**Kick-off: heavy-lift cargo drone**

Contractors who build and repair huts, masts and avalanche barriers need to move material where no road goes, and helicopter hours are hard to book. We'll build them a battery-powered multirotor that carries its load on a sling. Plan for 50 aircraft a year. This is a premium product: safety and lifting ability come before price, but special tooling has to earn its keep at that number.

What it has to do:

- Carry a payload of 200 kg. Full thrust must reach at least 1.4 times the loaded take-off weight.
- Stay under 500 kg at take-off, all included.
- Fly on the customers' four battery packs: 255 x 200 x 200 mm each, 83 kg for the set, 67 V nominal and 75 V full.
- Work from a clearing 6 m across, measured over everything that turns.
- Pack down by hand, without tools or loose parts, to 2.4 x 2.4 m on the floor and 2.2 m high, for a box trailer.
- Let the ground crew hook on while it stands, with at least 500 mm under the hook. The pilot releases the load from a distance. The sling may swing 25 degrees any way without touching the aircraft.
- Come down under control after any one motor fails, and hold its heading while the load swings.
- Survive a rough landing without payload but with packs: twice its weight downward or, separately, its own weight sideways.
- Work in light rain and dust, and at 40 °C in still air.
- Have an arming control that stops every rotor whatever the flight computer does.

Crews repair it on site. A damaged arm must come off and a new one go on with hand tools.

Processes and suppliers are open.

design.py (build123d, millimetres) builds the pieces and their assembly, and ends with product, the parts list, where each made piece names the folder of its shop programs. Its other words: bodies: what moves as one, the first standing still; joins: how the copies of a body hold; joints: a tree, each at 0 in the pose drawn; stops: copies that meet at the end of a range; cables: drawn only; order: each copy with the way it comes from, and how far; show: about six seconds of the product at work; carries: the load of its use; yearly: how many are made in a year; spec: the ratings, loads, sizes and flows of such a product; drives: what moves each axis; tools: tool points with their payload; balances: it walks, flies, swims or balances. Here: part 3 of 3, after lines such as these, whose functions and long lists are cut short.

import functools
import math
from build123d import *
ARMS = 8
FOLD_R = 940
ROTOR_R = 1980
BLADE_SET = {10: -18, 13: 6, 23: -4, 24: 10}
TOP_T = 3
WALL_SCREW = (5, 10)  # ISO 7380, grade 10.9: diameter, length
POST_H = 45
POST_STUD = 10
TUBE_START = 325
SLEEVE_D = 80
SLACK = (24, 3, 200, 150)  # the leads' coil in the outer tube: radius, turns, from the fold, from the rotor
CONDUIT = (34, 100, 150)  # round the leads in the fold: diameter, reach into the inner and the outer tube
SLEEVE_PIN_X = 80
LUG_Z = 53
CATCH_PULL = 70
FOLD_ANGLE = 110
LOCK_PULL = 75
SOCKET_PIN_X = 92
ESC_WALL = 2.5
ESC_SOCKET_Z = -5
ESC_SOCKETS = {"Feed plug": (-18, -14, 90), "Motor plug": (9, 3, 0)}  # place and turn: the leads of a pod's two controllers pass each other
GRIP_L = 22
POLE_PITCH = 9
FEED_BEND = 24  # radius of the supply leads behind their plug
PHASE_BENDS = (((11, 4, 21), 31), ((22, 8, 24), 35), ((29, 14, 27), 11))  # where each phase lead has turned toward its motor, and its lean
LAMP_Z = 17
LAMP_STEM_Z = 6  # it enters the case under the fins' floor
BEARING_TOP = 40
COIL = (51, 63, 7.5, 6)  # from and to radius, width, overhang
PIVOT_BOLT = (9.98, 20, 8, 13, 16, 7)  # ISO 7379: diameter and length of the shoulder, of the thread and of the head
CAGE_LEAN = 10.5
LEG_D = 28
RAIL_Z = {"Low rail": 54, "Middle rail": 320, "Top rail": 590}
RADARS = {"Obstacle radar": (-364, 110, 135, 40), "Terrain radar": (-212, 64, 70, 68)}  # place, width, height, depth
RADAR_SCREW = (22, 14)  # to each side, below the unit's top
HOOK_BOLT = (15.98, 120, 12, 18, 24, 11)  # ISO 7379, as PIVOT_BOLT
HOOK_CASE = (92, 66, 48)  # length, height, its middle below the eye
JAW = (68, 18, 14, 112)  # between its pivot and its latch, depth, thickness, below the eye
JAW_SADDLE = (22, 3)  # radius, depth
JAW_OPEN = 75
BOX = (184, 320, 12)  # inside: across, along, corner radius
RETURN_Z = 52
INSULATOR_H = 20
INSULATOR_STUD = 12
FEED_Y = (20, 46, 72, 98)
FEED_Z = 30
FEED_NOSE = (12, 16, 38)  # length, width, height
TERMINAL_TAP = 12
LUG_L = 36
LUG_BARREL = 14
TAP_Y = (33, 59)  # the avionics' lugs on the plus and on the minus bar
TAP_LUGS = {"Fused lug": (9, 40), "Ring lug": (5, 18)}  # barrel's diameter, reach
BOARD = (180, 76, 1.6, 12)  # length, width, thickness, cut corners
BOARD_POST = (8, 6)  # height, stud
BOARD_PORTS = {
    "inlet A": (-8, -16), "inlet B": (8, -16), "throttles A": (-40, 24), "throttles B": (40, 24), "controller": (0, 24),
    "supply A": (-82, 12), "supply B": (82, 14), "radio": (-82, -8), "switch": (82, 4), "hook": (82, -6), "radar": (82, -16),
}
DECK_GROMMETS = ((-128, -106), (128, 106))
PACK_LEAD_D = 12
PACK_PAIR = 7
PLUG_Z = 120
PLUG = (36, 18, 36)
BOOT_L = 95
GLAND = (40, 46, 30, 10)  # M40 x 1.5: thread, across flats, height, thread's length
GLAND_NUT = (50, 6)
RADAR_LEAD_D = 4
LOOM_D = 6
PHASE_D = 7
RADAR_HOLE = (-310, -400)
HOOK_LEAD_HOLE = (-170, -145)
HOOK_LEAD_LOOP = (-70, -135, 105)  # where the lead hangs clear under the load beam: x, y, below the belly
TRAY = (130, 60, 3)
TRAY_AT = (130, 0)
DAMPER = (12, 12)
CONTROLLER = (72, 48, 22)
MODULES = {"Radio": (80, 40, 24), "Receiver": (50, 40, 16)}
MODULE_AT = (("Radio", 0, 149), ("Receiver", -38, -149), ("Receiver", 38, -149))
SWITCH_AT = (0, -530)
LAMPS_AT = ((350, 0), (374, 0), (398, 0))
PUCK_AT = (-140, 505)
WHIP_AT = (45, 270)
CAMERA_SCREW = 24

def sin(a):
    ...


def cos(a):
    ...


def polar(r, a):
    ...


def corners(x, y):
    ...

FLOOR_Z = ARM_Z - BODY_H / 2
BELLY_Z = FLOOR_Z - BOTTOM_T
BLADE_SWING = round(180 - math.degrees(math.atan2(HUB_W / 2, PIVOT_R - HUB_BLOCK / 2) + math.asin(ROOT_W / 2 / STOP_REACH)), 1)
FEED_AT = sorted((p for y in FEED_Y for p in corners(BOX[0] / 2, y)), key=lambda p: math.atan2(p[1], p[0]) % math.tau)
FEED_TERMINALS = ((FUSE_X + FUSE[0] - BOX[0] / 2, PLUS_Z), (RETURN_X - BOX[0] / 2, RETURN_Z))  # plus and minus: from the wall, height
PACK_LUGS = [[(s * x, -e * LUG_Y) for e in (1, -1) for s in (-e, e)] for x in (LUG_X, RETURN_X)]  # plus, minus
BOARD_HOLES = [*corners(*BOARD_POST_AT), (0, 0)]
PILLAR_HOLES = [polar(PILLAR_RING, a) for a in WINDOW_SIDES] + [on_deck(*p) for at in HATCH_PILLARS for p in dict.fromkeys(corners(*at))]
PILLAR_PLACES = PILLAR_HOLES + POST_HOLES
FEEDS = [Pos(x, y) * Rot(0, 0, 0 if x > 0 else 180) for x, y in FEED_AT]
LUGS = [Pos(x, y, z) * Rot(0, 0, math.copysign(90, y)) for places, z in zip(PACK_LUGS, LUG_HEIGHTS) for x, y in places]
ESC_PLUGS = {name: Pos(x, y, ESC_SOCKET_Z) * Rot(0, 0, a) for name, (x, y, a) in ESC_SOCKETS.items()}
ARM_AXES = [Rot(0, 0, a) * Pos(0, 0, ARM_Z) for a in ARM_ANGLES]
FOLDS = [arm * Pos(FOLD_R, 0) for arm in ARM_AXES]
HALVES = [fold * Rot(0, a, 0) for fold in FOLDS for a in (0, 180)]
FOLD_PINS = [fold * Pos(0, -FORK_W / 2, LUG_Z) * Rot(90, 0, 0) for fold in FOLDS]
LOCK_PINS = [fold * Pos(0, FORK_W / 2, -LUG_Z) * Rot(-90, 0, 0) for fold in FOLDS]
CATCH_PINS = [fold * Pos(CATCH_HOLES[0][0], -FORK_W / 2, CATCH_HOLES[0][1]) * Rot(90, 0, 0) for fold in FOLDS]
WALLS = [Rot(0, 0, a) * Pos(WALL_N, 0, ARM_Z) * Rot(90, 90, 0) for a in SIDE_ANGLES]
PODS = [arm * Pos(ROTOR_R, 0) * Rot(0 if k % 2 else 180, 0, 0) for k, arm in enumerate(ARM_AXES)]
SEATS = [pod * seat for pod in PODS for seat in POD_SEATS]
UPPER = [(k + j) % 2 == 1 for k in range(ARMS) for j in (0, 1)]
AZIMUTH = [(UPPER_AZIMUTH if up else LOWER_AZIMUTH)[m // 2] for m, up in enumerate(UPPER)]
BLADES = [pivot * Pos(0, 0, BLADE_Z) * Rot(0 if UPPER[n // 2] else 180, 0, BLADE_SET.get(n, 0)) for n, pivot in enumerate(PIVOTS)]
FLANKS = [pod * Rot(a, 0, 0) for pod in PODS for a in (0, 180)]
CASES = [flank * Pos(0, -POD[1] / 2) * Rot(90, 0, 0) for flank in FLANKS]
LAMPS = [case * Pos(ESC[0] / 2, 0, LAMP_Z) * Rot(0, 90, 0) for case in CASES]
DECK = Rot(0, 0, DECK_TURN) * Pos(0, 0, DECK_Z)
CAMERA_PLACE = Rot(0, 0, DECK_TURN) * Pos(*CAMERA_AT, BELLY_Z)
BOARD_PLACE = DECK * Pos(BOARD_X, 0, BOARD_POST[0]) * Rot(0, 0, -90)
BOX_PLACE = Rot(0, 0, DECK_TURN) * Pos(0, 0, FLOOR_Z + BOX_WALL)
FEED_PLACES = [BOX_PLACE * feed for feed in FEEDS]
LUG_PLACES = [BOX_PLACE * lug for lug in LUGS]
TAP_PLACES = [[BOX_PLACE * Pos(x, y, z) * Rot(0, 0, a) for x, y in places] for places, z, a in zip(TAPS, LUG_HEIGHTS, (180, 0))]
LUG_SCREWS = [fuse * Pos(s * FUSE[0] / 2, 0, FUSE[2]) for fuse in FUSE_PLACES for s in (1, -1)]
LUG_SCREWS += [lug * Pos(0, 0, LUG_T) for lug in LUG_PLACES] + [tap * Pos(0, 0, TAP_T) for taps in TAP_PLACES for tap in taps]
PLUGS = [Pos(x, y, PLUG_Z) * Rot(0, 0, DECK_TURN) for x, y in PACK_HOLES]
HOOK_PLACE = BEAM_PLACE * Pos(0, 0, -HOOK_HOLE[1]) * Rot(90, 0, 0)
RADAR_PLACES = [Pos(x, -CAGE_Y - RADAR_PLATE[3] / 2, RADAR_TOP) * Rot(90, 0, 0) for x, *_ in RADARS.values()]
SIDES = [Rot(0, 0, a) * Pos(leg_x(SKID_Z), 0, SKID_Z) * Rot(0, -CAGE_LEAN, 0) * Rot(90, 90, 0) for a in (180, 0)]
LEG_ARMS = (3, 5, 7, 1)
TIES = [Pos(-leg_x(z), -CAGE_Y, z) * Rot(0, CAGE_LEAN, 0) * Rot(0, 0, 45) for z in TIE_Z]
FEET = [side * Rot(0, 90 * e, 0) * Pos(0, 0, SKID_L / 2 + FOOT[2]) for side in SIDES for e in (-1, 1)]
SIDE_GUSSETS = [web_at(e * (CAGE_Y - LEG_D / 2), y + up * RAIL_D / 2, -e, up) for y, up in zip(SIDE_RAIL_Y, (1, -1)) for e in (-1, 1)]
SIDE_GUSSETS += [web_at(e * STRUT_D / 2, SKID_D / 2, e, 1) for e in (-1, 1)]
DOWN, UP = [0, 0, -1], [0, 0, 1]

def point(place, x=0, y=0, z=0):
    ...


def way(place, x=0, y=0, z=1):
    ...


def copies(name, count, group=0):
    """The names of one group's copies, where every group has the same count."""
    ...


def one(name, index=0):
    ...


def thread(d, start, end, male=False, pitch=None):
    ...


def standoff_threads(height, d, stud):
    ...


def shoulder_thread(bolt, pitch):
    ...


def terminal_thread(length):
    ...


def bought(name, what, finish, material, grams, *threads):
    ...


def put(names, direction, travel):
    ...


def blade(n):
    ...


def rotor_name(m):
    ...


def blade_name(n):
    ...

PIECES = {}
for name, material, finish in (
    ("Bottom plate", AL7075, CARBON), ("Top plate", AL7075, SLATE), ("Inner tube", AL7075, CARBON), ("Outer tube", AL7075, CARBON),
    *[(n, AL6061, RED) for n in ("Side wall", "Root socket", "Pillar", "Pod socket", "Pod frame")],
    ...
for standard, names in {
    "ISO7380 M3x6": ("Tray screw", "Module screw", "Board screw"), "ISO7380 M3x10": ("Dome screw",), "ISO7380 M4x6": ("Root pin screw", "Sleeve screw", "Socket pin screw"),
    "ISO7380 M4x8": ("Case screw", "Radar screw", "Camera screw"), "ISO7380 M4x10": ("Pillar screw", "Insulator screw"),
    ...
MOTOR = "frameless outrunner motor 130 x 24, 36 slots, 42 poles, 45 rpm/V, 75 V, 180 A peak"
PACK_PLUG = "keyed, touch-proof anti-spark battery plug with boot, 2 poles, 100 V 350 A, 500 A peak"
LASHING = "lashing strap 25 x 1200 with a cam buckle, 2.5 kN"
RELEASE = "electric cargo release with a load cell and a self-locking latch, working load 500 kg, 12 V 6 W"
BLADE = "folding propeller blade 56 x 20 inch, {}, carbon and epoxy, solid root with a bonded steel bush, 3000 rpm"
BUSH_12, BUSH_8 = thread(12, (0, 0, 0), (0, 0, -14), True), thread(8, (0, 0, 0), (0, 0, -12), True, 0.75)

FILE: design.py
RADAR_THREADS = [thread(4, (s * RADAR_SCREW[0], -RADAR_SCREW[1], 0), (s * RADAR_SCREW[0], -RADAR_SCREW[1], 8)) for s in (1, -1)]
for entry in (
    ("Wall screw", "button head screw ISO 7380 M5 x 10, grade 10.9, zinc flake", "zinc steel", "steel", 2.4, thread(WALL_SCREW[0], (0, 0, 0), (0, 0, -WALL_SCREW[1]), True)),
    ("Stator", MOTOR, "copper", "copper", 1200),
    ("Magnet ring", MOTOR, "#17171a paint", "steel", 410),
    ("Controller board", "potted sensorless FOC motor controller board with insulating thermal pads, keyed sockets and an opto-isolated PWM input, 75 V, 120 A, 200 A peak", "black plastic", "FR4", 220),
    ("Feed plug", "keyed, sealed plug, 2 power poles 100 V 125 A (200 A peak) and 2 signal pins", "black plastic", "PA6", 28),
    ("Motor plug", "keyed, sealed plug, 3 poles, 100 V 125 A, 200 A peak", "black plastic", "PA6", 26),
    ("Feed socket", "keyed, sealed panel socket with M6 terminals, 2 power poles 100 V 125 A (200 A peak) and 2 signal pins", "black plastic", "PA6", 50,
     *[thread(6, (x, 0, z), (x, 0, z - TERMINAL_TAP)) for x, z in FEED_TERMINALS]),
    ("Fuse", "bolt-down fuse 150 A, 100 V DC, breaks 10 kA, M6 holes 30 apart", "#e8e2d0 plastic", "ceramic", 10),
    ("Position lamp", "LED position lamp 12 V 2 W", "white plastic", "PC", 22),
    ("Blade CCW", BLADE.format("anticlockwise"), "#666a76 plastic", "carbon laminate", 240),
    ("Blade CW", BLADE.format("clockwise"), "#666a76 plastic", "carbon laminate", 240),
    ("Blade bolt", "shoulder screw ISO 7379 10 x 20, M8, grade 12.9, zinc flake", "zinc steel", "steel", 26, shoulder_thread(PIVOT_BOLT, 1.25)),
    ("Blade spring washer", "disc spring washer DIN 2093 C 20, 20 x 10.2 x 0.5, free height 1.15", "stainless steel", "stainless steel", 1),
    ("Preload washer", "wave spring washer for a 35 mm bearing bore, free height 3.5, 70 N at 2", "stainless steel", "stainless steel", 1),
    ("Circlip", "circlip DIN 472 for a 35 mm bore, 1.5 thick", "stainless steel", "stainless steel", 3.5),
    ("Lock pin", "ball lock pin 12 x 60 with a tapered nose, push button, self-locking", "blackened steel", "stainless steel", 72),
    ("Catch pin", "ball lock pin 5 x 60, self-locking", "stainless steel", "stainless steel", 16),
    ("Load hook", RELEASE, "dark grey paint", "aluminium", 850),
    ("Hook jaw", RELEASE, "stainless steel", "stainless steel", 160),
    ("Hook bolt", "shoulder screw ISO 7379 16 x 120, M12, grade 12.9, zinc flake", "zinc steel", "steel", 235, shoulder_thread(HOOK_BOLT, 1.75)),
    ("Pack strap", LASHING, "#c9cdc4 fabric", "fabric", 35),
    ("Strap buckle", LASHING, "zinc steel", "zinc", 45),
    ("Board post", "hexagon standoff M3 x 8, male and female", "brass", "brass", 1.5, *standoff_threads(BOARD_POST[0], 3, BOARD_POST[1])),
    ("Cover post", "hexagon standoff M4 x 45, male and female", "aluminium", "aluminium", 5, *standoff_threads(POST_H, 4, POST_STUD)),
    ("Insulator", "insulating standoff M4 x 20, male and female, 600 V", "black plastic", "PA6-GF30", 5, *standoff_threads(INSULATOR_H, 4, INSULATOR_STUD)),
    ("Cable lug", "crimp cable lug 50 mm2, M6", "tin", "copper", 28),
    ("Fused lug", "ring terminal M6 with a fuse in its barrel, 5 A, 125 V DC", "red plastic", "copper", 10),
    ("Ring lug", "insulated crimp ring terminal 1 mm2, M6", "tin", "copper", 1.5),
    ("Lug screw", "socket cap screw M6 x 12 with a captive spring washer", "stainless steel", "stainless steel", 6.5, terminal_thread(12)),
    ("Return screw", "socket cap screw M6 x 16 with a captive spring washer", "stainless steel", "stainless steel", 7.5, terminal_thread(16)),
    ("Foot", "rubber tube ferrule 30 mm", "#e6e2da plastic", "rubber", 45),
    ("Dome spacer", "spacer 3.2 x 6 x 3.5", "aluminium", "aluminium", 0.2),
    ("Lead gland", "cable gland M40 x 1.5 with a two-hole insert for 12 mm leads", "black plastic", "PA6", 40, thread(GLAND[0], (0, 0, 0), (0, 0, -GLAND[3]), True)),
    ("Gland nut", "gland back nut M40 x 1.5", "black plastic", "PA6", 6, thread(GLAND[0], (0, 0, 0), (0, 0, GLAND_NUT[1]))),
    ("Edge bush", "conduit end bush for a 65 mm bore", "black plastic", "PA6", 9),
    ("Cable tie", "cable tie 4.8 mm, weatherproof", "white plastic", "PA6", 1),
    ("Cable grommet", "push-in rubber grommet for a 12 mm hole", "black rubber", "rubber", 1),
    ("Lead grommet", "push-in sealing rubber grommet for a 16 mm hole", "black rubber", "rubber", 1),
    ("Hatch grommet", "rubber edge trim for a 3 mm panel, 800 long", "black rubber", "rubber", 18),
    ("Pack plug", PACK_PLUG, "black plastic", "PA6", 55),
    ("Plug boot", PACK_PLUG, "#e2452a plastic", "silicone", 15),
    ("Damper", "rubber bobbin mount 12 x 12, M3", "black rubber", "rubber", 3, thread(3, (0, 0, 0), (0, 0, -6), True), thread(3, (0, 0, DAMPER[1]), (0, 0, DAMPER[1] - 5))),
    ("Flight controller", "flight controller with IMUs, compass and barometer, 16 PWM outputs, a release output, CAN, two supply inputs, 12 V 5 W", "dark grey paint", "aluminium", 110),
    ("Radio", "command and video radio 2.4 GHz with a current-limited camera socket, 12 V 4 W", "black plastic", "aluminium", 110),
    ("Receiver", "two-band, four-constellation GNSS receiver with patch antenna and aerial socket, moving-baseline heading in pairs, 5 V 0.5 W", "black plastic", "ABS", 40),
    ("Arming switch", "guarded arming switch, 2 poles, 24 V 2 A", "dark grey plastic", "PA6", 45, BUSH_12),
    ("Satellite antenna", "active two-band GNSS antenna, through mount", "white plastic", "ASA", 45, BUSH_12),
    ("Status lamp", "LED panel lamp 8 mm, 5 V 0.1 W", "white plastic", "PC", 4, BUSH_8),
    ("Whip aerial", "whip aerial 2.4 GHz, through mount", "black plastic", "TPE", 18, BUSH_8),
    ("Camera", "pilot's camera in a tilting yoke, Ethernet video, 12 V 3 W", "black plastic", "ABS", 380, *[thread(4, (s * CAMERA_SCREW, 0, 0), (s * CAMERA_SCREW, 0, -8)) for s in (1, -1)]),
    ("Obstacle radar", "obstacle radar 24 GHz, 120 degree field, CAN, 12 V 2 W", "#c9cdc4 plastic", "ASA", 300, *RADAR_THREADS),
    ("Terrain radar", "terrain radar 77 GHz with a downward lens, 8 degree beam, terminated CAN, 12 V 2 W", "#c9cdc4 plastic", "ASA", 180, *RADAR_THREADS),
):
    PIECES |= bought(*entry)

# Every screw in a tapped hole, but for the lugs' on their spring washers, is set with thread locker; only the shaft screws and blade bolts are listed so
BODIES, JOINTS, STOPS, DRIVES, JOINS = {"frame": ["Bottom plate-1"]}, [], [], [], []
for k, fold in enumerate(FOLDS):
    arm, lock, catch, inner, outer = f"arm {k + 1}", f"lock {k + 1}", f"catch {k + 1}", one("Hinge half", 2 * k), one("Hinge half", 2 * k + 1)
    BODIES[arm] = [outer, one("Hinge bush", 2 * k + 1), *copies("Sleeve screw", 2, 2 * k + 1)]
    for name, count in (("Outer tube", 1), ("Pod socket", 1), ("Socket pin screw", 2), ("Pod frame", 1), ("Pod screw", 4), ("Controller case", 2), ("Controller board", 2),
                        ("Position lamp", 2), ("Case screw", 8), ("Motor base", 2), ("Motor screw", 8), ("Stator", 2), ("Bearing outer ring", 4),
                        ("Circlip", 2), ("Preload washer", 2), ("Feed plug", 2), ("Motor plug", 2)):
        BODIES[arm] += copies(name, count, k)
    BODIES[lock], BODIES[catch] = [one("Lock pin", k)], [one("Catch pin", k)]
    # Open, the arm rests on the joint faces and the lock pin slides free; in flight the two pins carry it
    # Folded, the arm leans on its horn, and the catch pin goes back in through it
    JOINTS += [
        {"name": lock, "type": "slide", "on": "frame", "moves": lock, "at": point(LOCK_PINS[k]), "axis": way(LOCK_PINS[k]), "range": [0, LOCK_PULL], "comes_out": True},
        {"name": catch, "type": "slide", "on": "frame", "moves": catch, "at": point(CATCH_PINS[k]), "axis": way(CATCH_PINS[k]), "range": [0, CATCH_PULL], "comes_out": True},
        {"name": f"fold {k + 1}", "type": "hinge", "on": "frame", "moves": arm, "at": point(fold, z=LUG_Z), "axis": way(FOLD_PINS[k]), "range": [0, FOLD_ANGLE],
         "after": {lock: LOCK_PULL, catch: CATCH_PULL}},
    ]
    STOPS += [{"joint": f"fold {k + 1}", "at": a, "between": [outer, inner]} for a in (0, FOLD_ANGLE)]
    JOINS += [[one("Inner tube", k), one("Root socket", k), "glue"], [one("Inner tube", k), inner, "glue"], [one("Outer tube", k), outer, "glue"], [one("Outer tube", k), one("Pod socket", k), "glue"]]
    JOINS += [[one("Hinge bush", n), one("Hinge half", n), "press"] for n in (2 * k, 2 * k + 1)]
    JOINS += [[one("Hinge clip", k), one("Hinge pin", k), "snap"], [one("Edge bush", k), one("Inner tube", k), "glue"]]
    JOINS += [[dowel, one("Root socket", k), "press"] for dowel in copies("Root dowel", 4, k)]
for m, seat in enumerate(SEATS):
    rotor = rotor_name(m)
    BODIES[rotor] = []
    for name, count in (("Motor shaft", 1), ("Bearing inner ring", 2), ("Shaft cap", 1), ("Shaft screw", 1), ("Motor lid", 1), ("Magnet ring", 1), ("Propeller hub", 1),
                        ("Bearing spacer", 1), ("Bell screw", 2), ("Hub plate", 1), ("Hub screw", 4), ("Blade washer", 4), ("Blade spring washer", 2), ("Blade bolt", 2)):
        BODIES[rotor] += copies(name, count, m)
    # Each rotor's axis is so directed that a positive turn lifts
    JOINTS.append({"name": rotor, "type": "hinge", "on": f"arm {m // 2 + 1}", "moves": rotor, "at": point(seat, z=BEARING_TOP / 2), "axis": way(seat, z=1 if UPPER[m] == (m % 2 == 0) else -1)})
    # Loaded hover takes 18.5 N m (87 A) at 1880 rpm, the current limit 29 N m (139 A), and full speed 34 N m at 2550 rpm
    DRIVES.append({"joint": rotor, "by": [one("Stator", m), one("Magnet ring", m)], "rated": 20, "peak": 38, "speed": 15300, "brake": False})
    JOINS += [[one("Stator", m), one("Motor base", m), "glue"], [one("Magnet ring", m), one("Motor lid", m), "glue"]]
    JOINS += [[one("Shaft screw", m), one("Motor shaft", m), "glue"]]  # thread locker: half of the rotors turn against its thread
    JOINS += [[one("Controller board", m), one("Controller case", m), "glue"], [one("Position lamp", m), one("Controller case", m), "glue"]]
    JOINS += [[bolt, one("Propeller hub", m), "glue"] for bolt in copies("Blade bolt", 2, m)]
    JOINS += [[one("Bearing outer ring", 2 * m), one("Motor base", m), "glue"], [one("Circlip", m), one("Motor base", m), "snap"]]
    JOINS += [[r, one("Motor shaft", m), "press"] for r in copies("Bearing inner ring", 2, m)]
    JOINS += [[one(name, m), one("Controller board", m), "press"] for name in ESC_PLUGS]
    JOINS += [[one("Feed plug", len(CASES) + m), one("Feed socket", m), "press"], [one("Feed socket", m), "Power box-1", "glue"]]
for n, place in enumerate(BLADES):
    BODIES[blade_name(n)] = [blade(n)]
    ends = [s * BLADE_SWING - BLADE_SET.get(n, 0) for s in (-1, 1)]
    JOINTS.append({"name": blade_name(n), "type": "hinge", "on": rotor_name(n // 2), "moves": blade_name(n), "at": point(place), "axis": way(place),
                   "range": ends, "holds_by": [one("Blade washer", 2 * n + 1), blade(n)]})
    STOPS += [{"joint": blade_name(n), "at": a, "between": [blade(n), one("Propeller hub", n // 2)]} for a in ends]
BODIES["hook"], BODIES["jaw"] = ["Load hook-1"], ["Hook jaw-1"]
# The release swings after its load; the sling brings its own swivel
JOINTS += [
    {"name": "hook swing", "type": "hinge", "on": "frame", "moves": "hook", "at": point(HOOK_PLACE), "axis": way(HOOK_PLACE), "slack": True},
    {"name": "release", "type": "hinge", "on": "hook", "moves": "jaw", "at": point(HOOK_PLACE, -JAW[0] / 2, -JAW[3]), "axis": way(HOOK_PLACE, z=-1), "range": [0, JAW_OPEN],
     "holds_by": ["Load hook-1", "Hook jaw-1"]},
]
for n, plug in enumerate(PLUGS):
    name = f"pack plug {n + 1}"
    BODIES[name] = [one("Pack plug", n), one("Plug boot", n)]
    JOINTS.append({"name": name, "type": "ball", "on": "frame", "moves": name, "at": point(plug, z=PLUG[2] + BOOT_L), "axis": UP, "slack": True})

# The cage is TIG welded in a jig
CORNER_LEGS = {(-1, 1): "Leg-1", (-1, -1): "Leg-2", (1, -1): "Leg-3", (1, 1): "Leg-4"}
WELDS = [(one("Leg", n), one("Leg flange", n)) for n in range(4)] + [("Radar plate-1", "Middle rail-1")]
for s in (0, 1):
    legs, rails, webs = copies("Leg", 2, s), copies("Side rail", 2, s), copies("Square gusset", len(SIDE_GUSSETS), s)
    WELDS += [(leg, tube) for leg in legs for tube in (one("Skid", s), *rails)] + [(one("Strut", s), one("Skid", s)), (one("Strut", s), rails[0])]
    WELDS += [(web, tube) for web, pair in zip(webs, [(leg, rail) for rail in rails for leg in legs] + 2 * [(one("Strut", s), one("Skid", s))]) for tube in pair]
    WELDS += [(one("Tray tube", s), rail) for rail in copies("Middle rail", 2)] + [(one("Pack tray", s), tube) for tube in (one("Tray tube", s), rails[0])]
for n, ((s, e), rail) in enumerate((corner, rail) for rail in RAIL_Z for corner in corners(1, 1)):
    pair = (one(rail, e > 0), CORNER_LEGS[s, e])
    WELDS += [pair, *[(one("Leaning gusset", n), tube) for tube in pair]]
for n, (s, e) in enumerate(corners(1, 1)):
    WELDS += [(one("Square gusset", 2 * len(SIDE_GUSSETS) + n), tube) for tube in (one("Tray tube", s > 0), one("Middle rail", e > 0))]
    WELDS += [(one("Flange gusset", n), piece) for piece in (CORNER_LEGS[s, e], CORNER_LEGS[s, e].replace("Leg", "Leg flange"))]
JOINS += [[a, b, "weld"] for a, b in WELDS] + [[one("Foot", n), one("Skid", n // 2), "press"] for n in range(4)]
JOINS += [[name, "Bottom plate-1", "snap"] for name in copies("Cable grommet", 2)] + [["Hatch grommet-1", "Top plate-1", "snap"], ["Box gasket-1", "Power box-1", "glue"]]
JOINS += [[one("Lead grommet", n), "Power box-1" if n < len(LUGS) else "Top plate-1", "snap"] for n in range(len(LUGS) + len(DECK_GROMMETS))]
JOINS += [[tie, "Leg-2", "tie"] for tie in copies("Cable tie", len(TIES))] + [[one("Pack strap", n), one("Tray tube", n // 2), "tie"] for n in range(4)]


def side_frame_steps(s):
    side, legs = SIDES[s], copies("Leg", 2, s)
    return [
        {"put": [one("Skid", s)]}, put([legs[0], one("Strut", s)], way(side, 0, 1, 0), 40), put(copies("Side rail", 2, s), way(side, 1, 0, 0), 900),
        put(legs[1], way(side, 1, 0, 0), 120), put(copies("Square gusset", len(SIDE_GUSSETS), s), way(side), 40),
    ]


def cage_steps():
    webs = 2 * len(SIDE_GUSSETS)
    return [
        *[{"group": f"side frame {s + 1}", "steps": side_frame_steps(s)} for s in (0, 1)],
        {"put": ["@side frame 1"]}, put([name for rail in RAIL_Z for name in copies(rail, 2)], [1, 0, 0], 200), put(copies("Tray tube", 2), [1, 0, 0], 750), put("@side frame 2", [1, 0, 0], 200),
        put([one("Square gusset", webs + n) for n in range(4)], UP, 40),
        *[{"put": [one("Pack tray", n)], "path": [[0, 0, 80], [80 * s, 0, 0], [0, -900, 0]]} for n, s in enumerate((1, -1))],
        *[put([one("Leaning gusset", n) for n in range(12) if (n % 4 < 2) == (e > 0)], [0, e, 0], 40) for e in (1, -1)],
        put("Radar plate-1", [0, -1, 0], 40), put(copies("Leg flange", 4), UP, 20),
        *[put(one("Flange gusset", n), [0, e, 0], 60) for n, (_, e) in enumerate(corners(1, 1))],
    ]


def sleeve_steps(n):
    return [put(screw, way(HALVES[n], z=e), 20) for screw, e in zip(copies("Sleeve screw", 2, n), (1, -1))]


def root_steps(k):
    out = way(ARM_AXES[k], 1, 0, 0)
    return [
        {"put": [one("Hinge half", 2 * k)]}, put(one("Hinge bush", 2 * k), way(FOLD_PINS[k]), 60), put(one("Inner tube", k), [-v for v in out], 120), *sleeve_steps(2 * k),
        put(one("Root socket", k), [-v for v in out], 340), put(one("Root pin screw", k), UP, 20), put(one("Edge bush", k), [-v for v in out], 20),
        put(copies("Root dowel", 4, k)[2:], DOWN, 20),
    ]


def motor_steps(m):
    """Each bearing is pressed on by its inner ring, with the shaft backed up; the outer rings slide into the base."""
    up, down = way(SEATS[m]), way(SEATS[m], z=-1)
    rings = [[one("Bearing outer ring", n), one("Bearing inner ring", n)] for n in (2 * m, 2 * m + 1)]
    return [
        {"group": f"spindle {m + 1}", "steps": [{"put": [one("Motor shaft", m)]}, put(rings[1], down, 50), put(one("Bearing spacer", m), down, 40)]},
        {"put": [one("Motor base", m)]}, put(one("Preload washer", m), up, 20), put(f"@spindle {m + 1}", up, 60), put(rings[0], down, 20), put(one("Circlip", m), down, 10),
        put(one("Shaft cap", m), down, 10), put(one("Shaft screw", m), down, 25), put(one("Stator", m), up, 85),
    ]


def plug_step(name, m):
    """A controller's plug goes in through the pod's open end."""
    return {"put": [one(name, m)], "path": [[round(20 * v, 3) for v in way(CASES[m], z=-1)], [round(120 * v, 3) for v in way(CASES[m], 1, 0, 0)]]}


def arm_steps(k):
    out, back, steps = way(ARM_AXES[k], 1, 0, 0), way(ARM_AXES[k], -1, 0, 0), []
    for m in (2 * k, 2 * k + 1):
        steps += [
            {"group": f"motor {m + 1}", "steps": motor_steps(m)},
            {"group": f"bell {m + 1}", "steps": [{"put": [one("Magnet ring", m)]}, put(one("Motor lid", m), way(SEATS[m]), 20)]},
            {"group": f"controller {m + 1}", "steps": [{"put": [one("Controller case", m)]}, put(one("Controller board", m), way(CASES[m], z=-1), 40), put(one("Position lamp", m), out, 20)]},
        ]
    steps += [
        {"put": [one("Hinge half", 2 * k + 1)]}, put(one("Hinge bush", 2 * k + 1), way(FOLD_PINS[k]), 60), put(one("Outer tube", k), out, 120), *sleeve_steps(2 * k + 1),
        put(one("Pod socket", k), out, 80), *[put(screw, way(PODS[k], 0, e, 0), 20) for screw, e in zip(copies("Socket pin screw", 2, k), (-1, 1))],
        put(one("Pod frame", k), out, 20), put(copies("Pod screw", 4, k), back, 80),
    ]
    for m in (2 * k, 2 * k + 1):
        steps += [
            put(f"@controller {m + 1}", way(CASES[m]), 30), put(copies("Case screw", 4, m), way(CASES[m]), 50),
            put(f"@motor {m + 1}", way(SEATS[m]), 30), put(copies("Motor screw", 4, m), way(SEATS[m]), 80), put(f"@bell {m + 1}", way(SEATS[m]), 85),
            put(copies("Bell screw", 2, m), way(SEATS[m]), 40),
        ]
    return steps + [plug_step(name, m) for name in ESC_PLUGS for m in (2 * k, 2 * k + 1)]


def propeller_steps(m):
    up, washers = way(SEATS[m]), copies("Blade washer", 4, m)
    return [
        {"put": [one("Propeller hub", m)]}, put(washers[::2], up, 40), put([blade(2 * m), blade(2 * m + 1)], up, 60), put(washers[1::2], up, 30),
        put(copies("Blade spring washer", 2, m), up, 20), put(one("Hub plate", m), up, 25), put(copies("Blade bolt", 2, m), up, 40),
    ]


def deck_steps():
    return [
        {"put": ["Top plate-1"]}, put(["Hatch grommet-1", *[one("Lead grommet", len(LUGS) + n) for n in (0, 1)]], UP, 15), put(["Arming switch-1", "Satellite antenna-1", "Whip aerial-1", *copies("Status lamp", 3)], UP, 25),
        put(copies("Large panel nut", 2) + copies("Small panel nut", 4), DOWN, 20),
    ]


def box_steps():
    steps = [{"put": ["Power box-1"]}]
    steps += [{"put": [one("Feed socket", n)], "path": [[round(16 * v, 3) for v in way(feed, -1, 0, 0)], [0, 0, 100]]} for n, feed in enumerate(FEED_PLACES)]
    return steps + [put(one("Lead grommet", n), way(lug, 1, 0, 0), 15) for n, lug in enumerate(LUG_PLACES)] + [put("Box gasket-1", UP, 15)]


def floor_steps():
    return [
        {"group": "power box", "steps": box_steps()},
        {"put": ["Bottom plate-1"]}, put([*copies("Lead gland", 4), *copies("Cable grommet", 2)], UP, 15), put(["Camera-1", *copies("Gland nut", 4)], DOWN, 20), put(copies("Camera screw", 2), UP, 20),
        put("@power box", UP, 40), put(copies("Pillar", len(PILLAR_PLACES)) + copies("Insulator", 4), UP, 100), put(copies("Pillar screw", len(PILLAR_PLACES)) + copies("Insulator screw", 4), DOWN, 20),
        put("Busbar-1", UP, 80), put(copies("Busbar nut", 4), UP, 80), put(copies("Fuse", len(FEEDS)) + copies("Cable lug", 4) + copies("Fused lug", 2), UP, 80),
        put("Return bar-1", UP, 50), put(copies("Cable lug", 4, 1) + copies("Ring lug", 2), UP, 50), put(copies("Lug screw", len(LUG_SCREWS)) + copies("Return screw", len(FEEDS)), UP, 90),
    ]


def feed_plug_steps():
    """Once the arms are on, their leads are plugged into the power box through the two hand holes in the belly."""
    return [{"put": [one("Feed plug", len(CASES) + n) for n, (x, _) in enumerate(FEED_AT) if x * s > 0], "path": [[round(45 * v, 3) for v in way(DECK, s, 0, 0)], [0, 0, -300], [0, -1200, 0]]} for s in (1, -1)]


def belly_steps():
    """The lower screws of each root socket come in from the sides, under the bottom plate."""
    steps = []
    for name, arms in (("Belly screw", [k for k in range(ARMS) if k not in LEG_ARMS]), ("Leg screw", LEG_ARMS)):
        for n, k in enumerate(arms):
            steps += [{"put": copies(name, 4, n)[side::2], "path": [[0, 0, -55], [round(400 * v) for v in way(ARM_AXES[k], 0.5, 1 - 2 * side, 0)]]} for side in (0, 1)]
    return steps


ORDER = [
    {"group": "cage", "steps": cage_steps()}, {"group": "floor", "steps": floor_steps()}, {"group": "deck", "steps": deck_steps()},
    {"group": "hook beam", "steps": [{"put": ["Load beam-1"]}, put(copies("Hook spacer", 2), DOWN, 60), put(["Load hook-1", "Hook jaw-1"], DOWN, 60),
                                     put("Hook bolt-1", way(HOOK_PLACE), 150), *[put(name, way(HOOK_PLACE, z=-1), 30) for name in ("Hook washer-1", "Hook nut-1")]]},
    *[{"group": f"root {k + 1}", "steps": root_steps(k)} for k in range(ARMS)],
    *[{"group": f"arm {k + 1}", "steps": arm_steps(k)} for k in range(ARMS)],
    *[{"group": f"propeller {m + 1}", "steps": propeller_steps(m)} for m in range(2 * ARMS)],
    {"put": ["@cage"]}, *[put(one("Foot", n), way(foot), 50) for n, foot in enumerate(FEET)],
    put([one(name) for name in RADARS], [0, -1, 0], 30), put(copies("Radar screw", 4), [0, 1, 0], 20),
    put("@floor", UP, 200), put([one("Clamp half", 2 * k) for k in range(ARMS)], UP, 100), *[put(f"@root {k + 1}", UP, 150) for k in range(ARMS)],
    *belly_steps(), put([one("Clamp half", 2 * k + 1) for k in range(ARMS)], UP, 60), put(copies("Side wall", ARMS), UP, 100),
    *[put(copies("Wall screw", 3, 2 * k) + copies("Wall screw", 3, (2 * k + 3) % (2 * ARMS)), way(wall), 20) for k, wall in enumerate(WALLS)],
    put("@deck", UP, 60), put([dowel for k in range(ARMS) for dowel in copies("Root dowel", 4, k)[:2]], UP, 30),
    put(copies("Deck screw", 32) + copies("Pillar screw", len(PILLAR_PLACES + PILLAR_HOLES))[len(PILLAR_PLACES):] + copies("Clamp bolt", 16) + copies("Cover post", 12), UP, 120),
    {"put": ["@hook beam"], "path": [[0, 0, -200], [0, -900, 0]]}, {"put": copies("Clamp nut", 16), "path": [[0, 0, -220], [0, -1200, 0]]},
    put([*copies("Damper", 4), *copies("Board post", len(BOARD_HOLES)), "Radio-1", *copies("Receiver", 2)], UP, 20), put(["Controller tray-1", "Hub board-1"], UP, 20), put("Flight controller-1", UP, 20),
    put(copies("Tray screw", 8) + copies("Module screw", 6) + copies("Board screw", len(BOARD_HOLES)), UP, 40), put("Dome gasket-1", UP, 60), put(copies("Dome spacer", 16), UP, 20),
    put("Dome-1", UP, 80), put(copies("Dome screw", 16), UP, 20),
    *[put([one("Pack plug", n), one("Plug boot", n)], way(plug, 0, -1 if n < 2 else 1, 0), 60) for n, plug in enumerate(PLUGS)],
    {"put": copies("Cable tie", len(TIES)) + copies("Pack strap", 4), "in_place": "tied"}, put(copies("Strap buckle", 4), UP, 20),
]
for k in range(ARMS):
    ORDER += [
        put(f"@arm {k + 1}", way(FOLDS[k], 1, 0, 0), 40), put(one("Hinge pin", k), way(FOLD_PINS[k]), 75),
        put(one("Hinge clip", k), way(FOLD_PINS[k], -1, 0, 0), 20), put(one("Lock pin", k), way(LOCK_PINS[k]), LOCK_PULL), put(one("Catch pin", k), way(CATCH_PINS[k]), CATCH_PULL),
    ]
ORDER += feed_plug_steps()
for m, seat in enumerate(SEATS):
    ORDER += [put(f"@propeller {m + 1}", way(seat), 35), put(copies("Hub screw", 4, m), way(seat), 50)]


def run(d, finish, *stations):
    """A cable through stations (body, place, point, direction)."""
    return {"d": d, "finish": finish, "through": [[body, point(place, *at), way(place, *along)] for body, place, at, along in stations]}


OUT, IN, NORTH, SOUTH = (1, 0, 0), (-1, 0, 0), (0, 1, 0), (0, -1, 0)
PLUG_BACK = ESC_SOCKET_Z - GRIP_L


def slack_coil(arm, flank, angle):
    """The leads lie in the outer tube as a loose coil, which pays out 135 mm; the fold takes 102."""
    r, turns, start, end = SLACK
    length = ROTOR_R - FOLD_R - start - end
    twist = math.tau * turns * r / length
    return [(arm, flank, (length * (a / 360 / turns - 1) - end, *polar(r, angle + a)), (1, *polar(twist, angle + a + 90))) for a in range(0, 360 * turns + 1, 120)]


def through_fold(arm, place, y=0, z=0):
    """Stations of the conduit, and of the leads in it; place lies on the arm's axis at the rotor."""
    return [(arm if x > 0 else "frame", place, (FOLD_R - ROTOR_R + x, y, z), OUT) for x in (-CONDUIT[1], -40, 40, CONDUIT[2])]


def arm_leads(m):
    """Supply, throttle, phase and lamp leads of one motor controller."""
    k, leads = m // 2, []
    arm, axis, flank, case, seat = f"arm {k + 1}", ARM_AXES[k], FLANKS[m], CASES[m], SEATS[m]
    s = -1 if UPPER[m] else 1
    feed, (feed_x, feed_y) = FEED_PLACES[2 * k + (s > 0)], FEED_AT[2 * k + (s > 0)]
    back, end = FEED_NOSE[0] + GRIP_L, math.copysign(1, feed_x * feed_y)
    # The leads of the outer sockets turn along the box, one pair outside the other
    turn = {FEED_Y[2]: 48, FEED_Y[3]: 30}.get(abs(feed_y))
    # Diameter, finish, pole in the plug, place beside the axis at the tube's ends, half way and in the conduit, angle in the coil
    lanes = ((8, "black rubber", -1, 5, 5, 4.5, 240), (8, "red rubber", 1, 5, 15, 4.5, 120), (4, "grey rubber", 0, 17, 24, 11.5, 180))
    plug_x, plug_y, _ = ESC_SOCKETS["Feed plug"]
    for d, finish, pole, y, midway, bunched, angle in lanes:
        z = pole * POLE_PITCH
        leads.append(run(d, finish, ("frame", feed, (back, 0, FEED_Z - z), OUT), *([("frame", feed, (back + turn, end * turn, FEED_Z - z), (0, end, 0))] if turn else []),
                         ("frame", axis, (TUBE_START, s * y, -z), OUT), ("frame", axis, ((TUBE_START + FOLD_R) / 2, s * midway, 0), OUT),
                         *through_fold(arm, flank, -bunched, pole * bunched), *slack_coil(arm, flank, angle), (arm, flank, (-SOCKET_PIN_X, -y, plug_y + z), OUT),
                         (arm, case, (plug_x - FEED_BEND, plug_y + z, PLUG_BACK - FEED_BEND), OUT), (arm, case, (plug_x, plug_y + z, PLUG_BACK), UP)))
    plug_x, plug_y, _ = ESC_SOCKETS["Motor plug"]
    for pole, finish, (bend, lean) in zip((-1, 0, 1), ("black rubber", "white rubber", "#e58a78 rubber"), PHASE_BENDS):
        x, lane = plug_x + pole * POLE_PITCH, pole * (PHASE_D + 0.5)
        leads.append(run(PHASE_D, finish, (arm, case, (x, plug_y, PLUG_BACK), DOWN), (arm, flank, bend, (sin(lean), 0, cos(lean))),
                         (arm, seat, (29, lane, -15), UP), (arm, seat, (COIL[0], lane, 7.4), OUT)))
    leads.append(run(2, "black rubber", (arm, LAMPS[m], (LAMP_Z - LAMP_STEM_Z, 0, -ESC_WALL - 1), DOWN), (arm, case, (27, 0, LAMP_STEM_Z), IN)))
    return leads


def fold_cables(k):
    """The corrugated conduit, which is tied to the leads and pushes them back into the tube as the arm opens, and the two pins' lanyards"""
    cables = [run(CONDUIT[0], "black plastic", *through_fold(f"arm {k + 1}", PODS[k]))]
    for body, pin, neck, s in ((f"lock {k + 1}", LOCK_PINS[k], 7, -1), (f"catch {k + 1}", CATCH_PINS[k], 5, 1)):
        cables.append(run(1, "stainless steel", (body, pin, (-neck, 0, 5), IN), ("frame", FOLDS[k], (-SLEEVE_PIN_X + 10, -s * LOCK_PULL, s * LUG_Z), IN),
                          ("frame", FOLDS[k], (-SLEEVE_PIN_X, -s * 4, s * (SLEEVE_D / 2 + 1.5)), (0, s, 0))))
    return cables


def pack_leads(n):
    leads, plug, (x, y) = [], PLUGS[n], PACK_LUGS[0][n]
    side, out = math.copysign(1, x), math.copysign(1, y)
    top, bend = FLOOR_Z + GLAND[2] - PLUG_Z, 40
    for lug, lane, s in ((LUG_PLACES[n], 32, -side), (LUG_PLACES[len(PLUGS) + n], 56, side)):
        leads.append(run(PACK_LEAD_D, "black rubber", *[("frame", lug, (reach, 0, LUG_BARREL / 2), OUT) for reach in (LUG_L, LUG_L + 20)],
                         ("frame", BOX_PLACE, (side * lane, out * 300, 36), (0, out, 0)), ("frame", plug, (PACK_PAIR * s, -bend * out, top + bend), (0, out, 0)),
                         ("frame", plug, (PACK_PAIR * s, 0, top), DOWN), *[(f"pack plug {n + 1}", plug, (PACK_PAIR * s, 0, z), DOWN) for z in (PLUG[2] + BOOT_L, PLUG[2])]))
    return leads


def deck(*stations):
    """Stations in the deck's coordinates: z = 0 is the top of the top plate."""
    return [("frame", DECK, at, along) for at, along in stations]


def board_port(name, along=UP, aside=0):
    x, y = BOARD_PORTS[name]
    return ("frame", BOARD_PLACE, (x + aside, y, BOARD[2]), along)


def deck_hole(n, angle, along):
    """A lead's place in one of the deck's two grommets."""
    x, y = polar(3.6, angle)
    return ("frame", DECK, (DECK_GROMMETS[n][0] + x, DECK_GROMMETS[n][1] + y, -TOP_T / 2), along)


def box_leads():
    """The hub board's two fused feeds, and the two looms that gather the throttle pairs of eight sockets each."""
    leads, loom_x, loom_z = [], BOX[0] / 2 - LOOM_D, RETURN_Z + 4
    for n, (e, inlet) in enumerate(((1, "inlet A"), (-1, "inlet B"))):
        for taps, (barrel, reach), finish, rise, y, aside in zip(TAP_PLACES, TAP_LUGS.values(), ("red rubber", "black rubber"), (-52, -40), TAP_Y, (1.5, -1.5)):
            leads.append(run(2.5, finish, ("frame", taps[n], (reach, 0, barrel / 2), OUT), *deck(((rise, e * y, -12), UP), ((-108, e * (19 - aside), 46), IN)), board_port(inlet, DOWN, e * aside)))
    along = [[("frame", BOX_PLACE, (s * loom_x, -s * FEED_Y[3], RETURN_Z), (0, s, 0.4)), *[("frame", BOX_PLACE, (s * loom_x, s * y, loom_z), (0, s, 0)) for y in (-FEED_Y[2], FEED_Y[1])]] for s in (1, -1)]
    return leads + [
        run(LOOM_D, "grey rubber", *along[0], *deck(((50, 106, -8), (-1, 0.1, 0.3)), ((-55, 104, 24), (-1, -0.2, 0.3)), ((-104, 68, 40), (-0.3, -1, 0))), board_port("throttles A", DOWN)),
        run(LOOM_D, "grey rubber", *along[1], *deck(((-66, -98, 2), (0.3, -0.3, 1)), ((-88, -76, 46), (-0.7, 0.8, 0))), board_port("throttles B", DOWN)),
    ]

def avionics_leads():
    side, end, high = TRAY_AT[0] - CONTROLLER[1] / 2, CONTROLLER[0] / 2, DAMPER[1] + TRAY[2] + 12
    radio_x, radio_y, (receiver_x, receiver_y) = MODULES["Radio"][0] / 2, MODULE_AT[0][2], MODULE_AT[2][1:]
    black = [
        *[(3, board_port(name), *deck(((-92, e * 72, 34), (1, -0.3 * e, 0)), ((side, e * 28, high), OUT))) for name, e in (("supply A", 1), ("supply B", -1))],
        (3, board_port("radio"), *deck(((-118, 106, 32), (1, 1, 0)), ((-radio_x, radio_y, 14), OUT))),
        (3, *deck(((25, radio_y - MODULES["Radio"][1] / 2, 18), SOUTH), ((side, 20, high), OUT))),
        *[(3, *deck(((s * receiver_x, receiver_y + MODULES["Receiver"][1] / 2, 10), NORTH), ((side, -16 - 4 * s, high), OUT))) for s in (1, -1)],
        (3, board_port("switch"), *deck(((-127, -93, 26), SOUTH)), deck_hole(0, 45, DOWN),
         *deck(((-124, -130, -20), SOUTH), ((-95, -215, -12), (0.6, -0.8, 0)), ((-12, -340, -12), SOUTH), ((0, SWITCH_AT[1] + 60, -20), SOUTH), ((0, SWITCH_AT[1] + 18, -34), SOUTH), ((*SWITCH_AT, -14), UP))),
        (3, *deck(((*PUCK_AT, -14), DOWN), ((PUCK_AT[0] + 8, PUCK_AT[1] - 18, -34), (0.4, -1, 0)), ((-50, 340, -12), SOUTH), ((-100, 215, -14), (-0.6, -0.8, 0)), ((-128, 130, -20), SOUTH), ((-125, -84, -24), SOUTH)),
         deck_hole(0, 315, UP), *deck(((-108, -128, 20), (1, -1, 0)), ((-receiver_x - MODULES["Receiver"][0] / 2, receiver_y, 10), OUT))),
        (3, *deck(((*WHIP_AT, -12), DOWN), ((WHIP_AT[0] + 14, WHIP_AT[1] - 14, -28), (1, -1, 0)), ((127, 135, -22), SOUTH)), deck_hole(1, 108, UP),
         *deck(((110, 128, 20), (-1, 1, 0)), ((radio_x, radio_y + 8, 14), IN))),
        *[(2, *deck(((x, y, -12), DOWN), ((x - 16, y + 2 * n, -24 - 3 * n), IN), ((270, 24 + 3 * n, -24 - 3 * n), (-1, 0.5, 0)), ((150, 100 + 3 * n, -20), IN)), deck_hole(1, 265 + 60 * n, UP),
           *deck(((TRAY_AT[0] - 2 + 4 * n, 84, 26), SOUTH), ((TRAY_AT[0] - 4 + 5 * n, end, high), SOUTH))) for n, (x, y) in enumerate(LAMPS_AT)],
        (3, board_port("hook"), *deck(((-135, -93, 26), SOUTH)), deck_hole(0, 135, DOWN), *deck(((-128, -132, -26), SOUTH)), ("frame", Pos(), (*HOOK_LEAD_HOLE, FLOOR_Z + 10), DOWN),
         ("frame", Pos(), (*HOOK_LEAD_HOLE, BELLY_Z - 10), DOWN), ("frame", Pos(), (*HOOK_LEAD_LOOP[:2], BELLY_Z - HOOK_LEAD_LOOP[2]), OUT),
         ("hook", HOOK_PLACE, (-HOOK_CASE[0] / 2, -HOOK_CASE[2], 0), OUT)),
    ]
    # Tied to the leg, and clear of it where the rails meet it
    beside_leg = [("frame", tie, at, DOWN) for tie, rail in zip(TIES, (RAIL_Z["Top rail"] - 12, RAIL_Z["Middle rail"] + 20))
                  for at in (((LEG_D + RADAR_LEAD_D) / 2, 0, 0), (LEG_D + 4, 0, (rail - tie.position.Z) / cos(CAGE_LEAN)))]
    grey = [
        (LOOM_D, board_port("controller"), *deck(((-76, 0, 44), OUT), ((side, 0, high), OUT))),
        (4, ("frame", CAMERA_PLACE, (0, 0, 0), UP), ("frame", CAMERA_PLACE, (0, 40, 40), NORTH), *deck(((14, -340, -14), NORTH), ((100, -215, -14), (0.6, 0.8, 0)), ((128, -130, -20), NORTH), ((125, 82, -26), NORTH)),
         deck_hole(1, 190, UP), *deck(((104, 120, 22), (-1, 0.6, 0)), ((radio_x, radio_y - 8, 14), IN))),
        (RADAR_LEAD_D, board_port("radar"), *deck(((-139, -95, 28), (0.55, -0.85, 0))), deck_hole(0, 225, DOWN),
         *deck(((-133, -134, -22), SOUTH), ((-102, -220, -14), (0.6, -0.8, 0)), ((-55, -335, -12), SOUTH), ((-105, -450, -16), (-0.6, -0.8, 0))),
         ("frame", Pos(), (*RADAR_HOLE, BELLY_Z), DOWN), *beside_leg, ("frame", RADAR_PLACES[0], (-52, -30, -30), (1, -1, 0)), ("frame", RADAR_PLACES[0], (-20, -55, 0), UP)),
        (RADAR_LEAD_D, ("frame", RADAR_PLACES[0], (20, -55, 0), DOWN), ("frame", RADAR_PLACES[0], (70, -55, -26), OUT), ("frame", RADAR_PLACES[1], (-10, -55, 0), UP)),
    ]
    return [run(d, finish, *stations) for finish, leads in (("black rubber", black), ("grey rubber", grey)) for d, *stations in leads]


# Rails: 67 V (75 V full) from four 18-cell packs, through the four pack plugs and 50 mm2 leads to the two bars in the power box: 1000 A in loaded
#        hover. The flight controller limits the sum to 2000 A, which lifts 1.6 times the take-off weight. Each pack has its own fuse and cell protection.
#        Two feeds, each with a 5 A fuse on the bar, go to the hub board. Each supplies two fused 12 V, 1 A regulators:
#        feed A the flight controller's first input and the radio with its camera, feed B its second input and the radars with the cargo release.
#        5 V, 0.5 A from the flight controller for receivers and status lamps.
# Each motor: its own controller, by three 12 mm2 phase leads and a plug. Each controller: its own 150 A fuse, and two 16 mm2 wires with a plug at both ends.
# Each throttle: its own shielded pair in the same plugs, from a PWM output of the flight controller, through the hub board, to an opto-isolated input.
# Each position lamp: 12 V from its controller. The motors have no brake or encoder.
# Heading: from the two receivers as a moving-baseline pair, one on the deck's antenna and one on its own patch. The compass lies beside the bars, and is off in flight.
# The radars lie on one CAN line, terminated in the flight controller and in the terrain radar. The obstacle radar is square to the cage, and the
# flight controller knows that it looks 22.5 degrees beside the nose. The camera's one cable brings its video to the radio.
# Arming switch: both poles lie in the return of all sixteen throttles; open, it stops every controller whatever the flight controller does.
# Pulling the pack plugs isolates the aircraft.
CABLES = [lead for m in range(2 * ARMS) for lead in arm_leads(m)] + [cable for k in range(ARMS) for cable in fold_cables(k)]
CABLES += [lead for n in range(4) for lead in pack_leads(n)] + box_leads() + avionics_leads()

SPIN = {rotor_name(m): 1440 for m in range(2 * ARMS)}
TUCK = {blade_name(n): (162 - AZIMUTH[n // 2], 18 - AZIMUTH[n // 2])[n % 2] - BLADE_SET.get(n, 0) for n in range(4 * ARMS)}
PULL = {f"{name} {k + 1}": pull for k in range(ARMS) for name, pull in (("lock", LOCK_PULL), ("catch", CATCH_PULL))}
product = {
    "name": "Heavy-lift coaxial octocopter",
    "yearly": 50,
    "pieces": PIECES,
    "bodies": BODIES,
    "joins": JOINS,
    "joints": JOINTS,
    "stops": STOPS,
    "drives": DRIVES,
    "balances": True,
    "tools": [{"on": "Hook jaw-1", "at": point(HOOK_PLACE, 0, JAW[1] / 2 - JAW[3] - JAW_SADDLE[1]), "payload_kg": 200}],
    "carries": [{"on": ["Hook jaw-1"], "newtons": 1962}, {"on": copies("Pack tray", 2), "newtons": 815}],
    "cables": CABLES,
    "order": ORDER,
    "show": [
        {"move": {**SPIN, "release": JAW_OPEN}, "seconds": 3, "steady": True},
        {"move": {**TUCK, **PULL, "release": 0}, "seconds": 1},
        {"move": {f"fold {k + 1}": FOLD_ANGLE for k in range(ARMS)}, "seconds": 2},
        {"move": dict.fromkeys(PULL, 0), "seconds": 0.5},
    ],
    "spec": {"grams": 122000, "volts": 67, "loads": [{"on": pod, "newtons": 860, "way": UP} for pod in copies("Pod frame", 2)]},
}
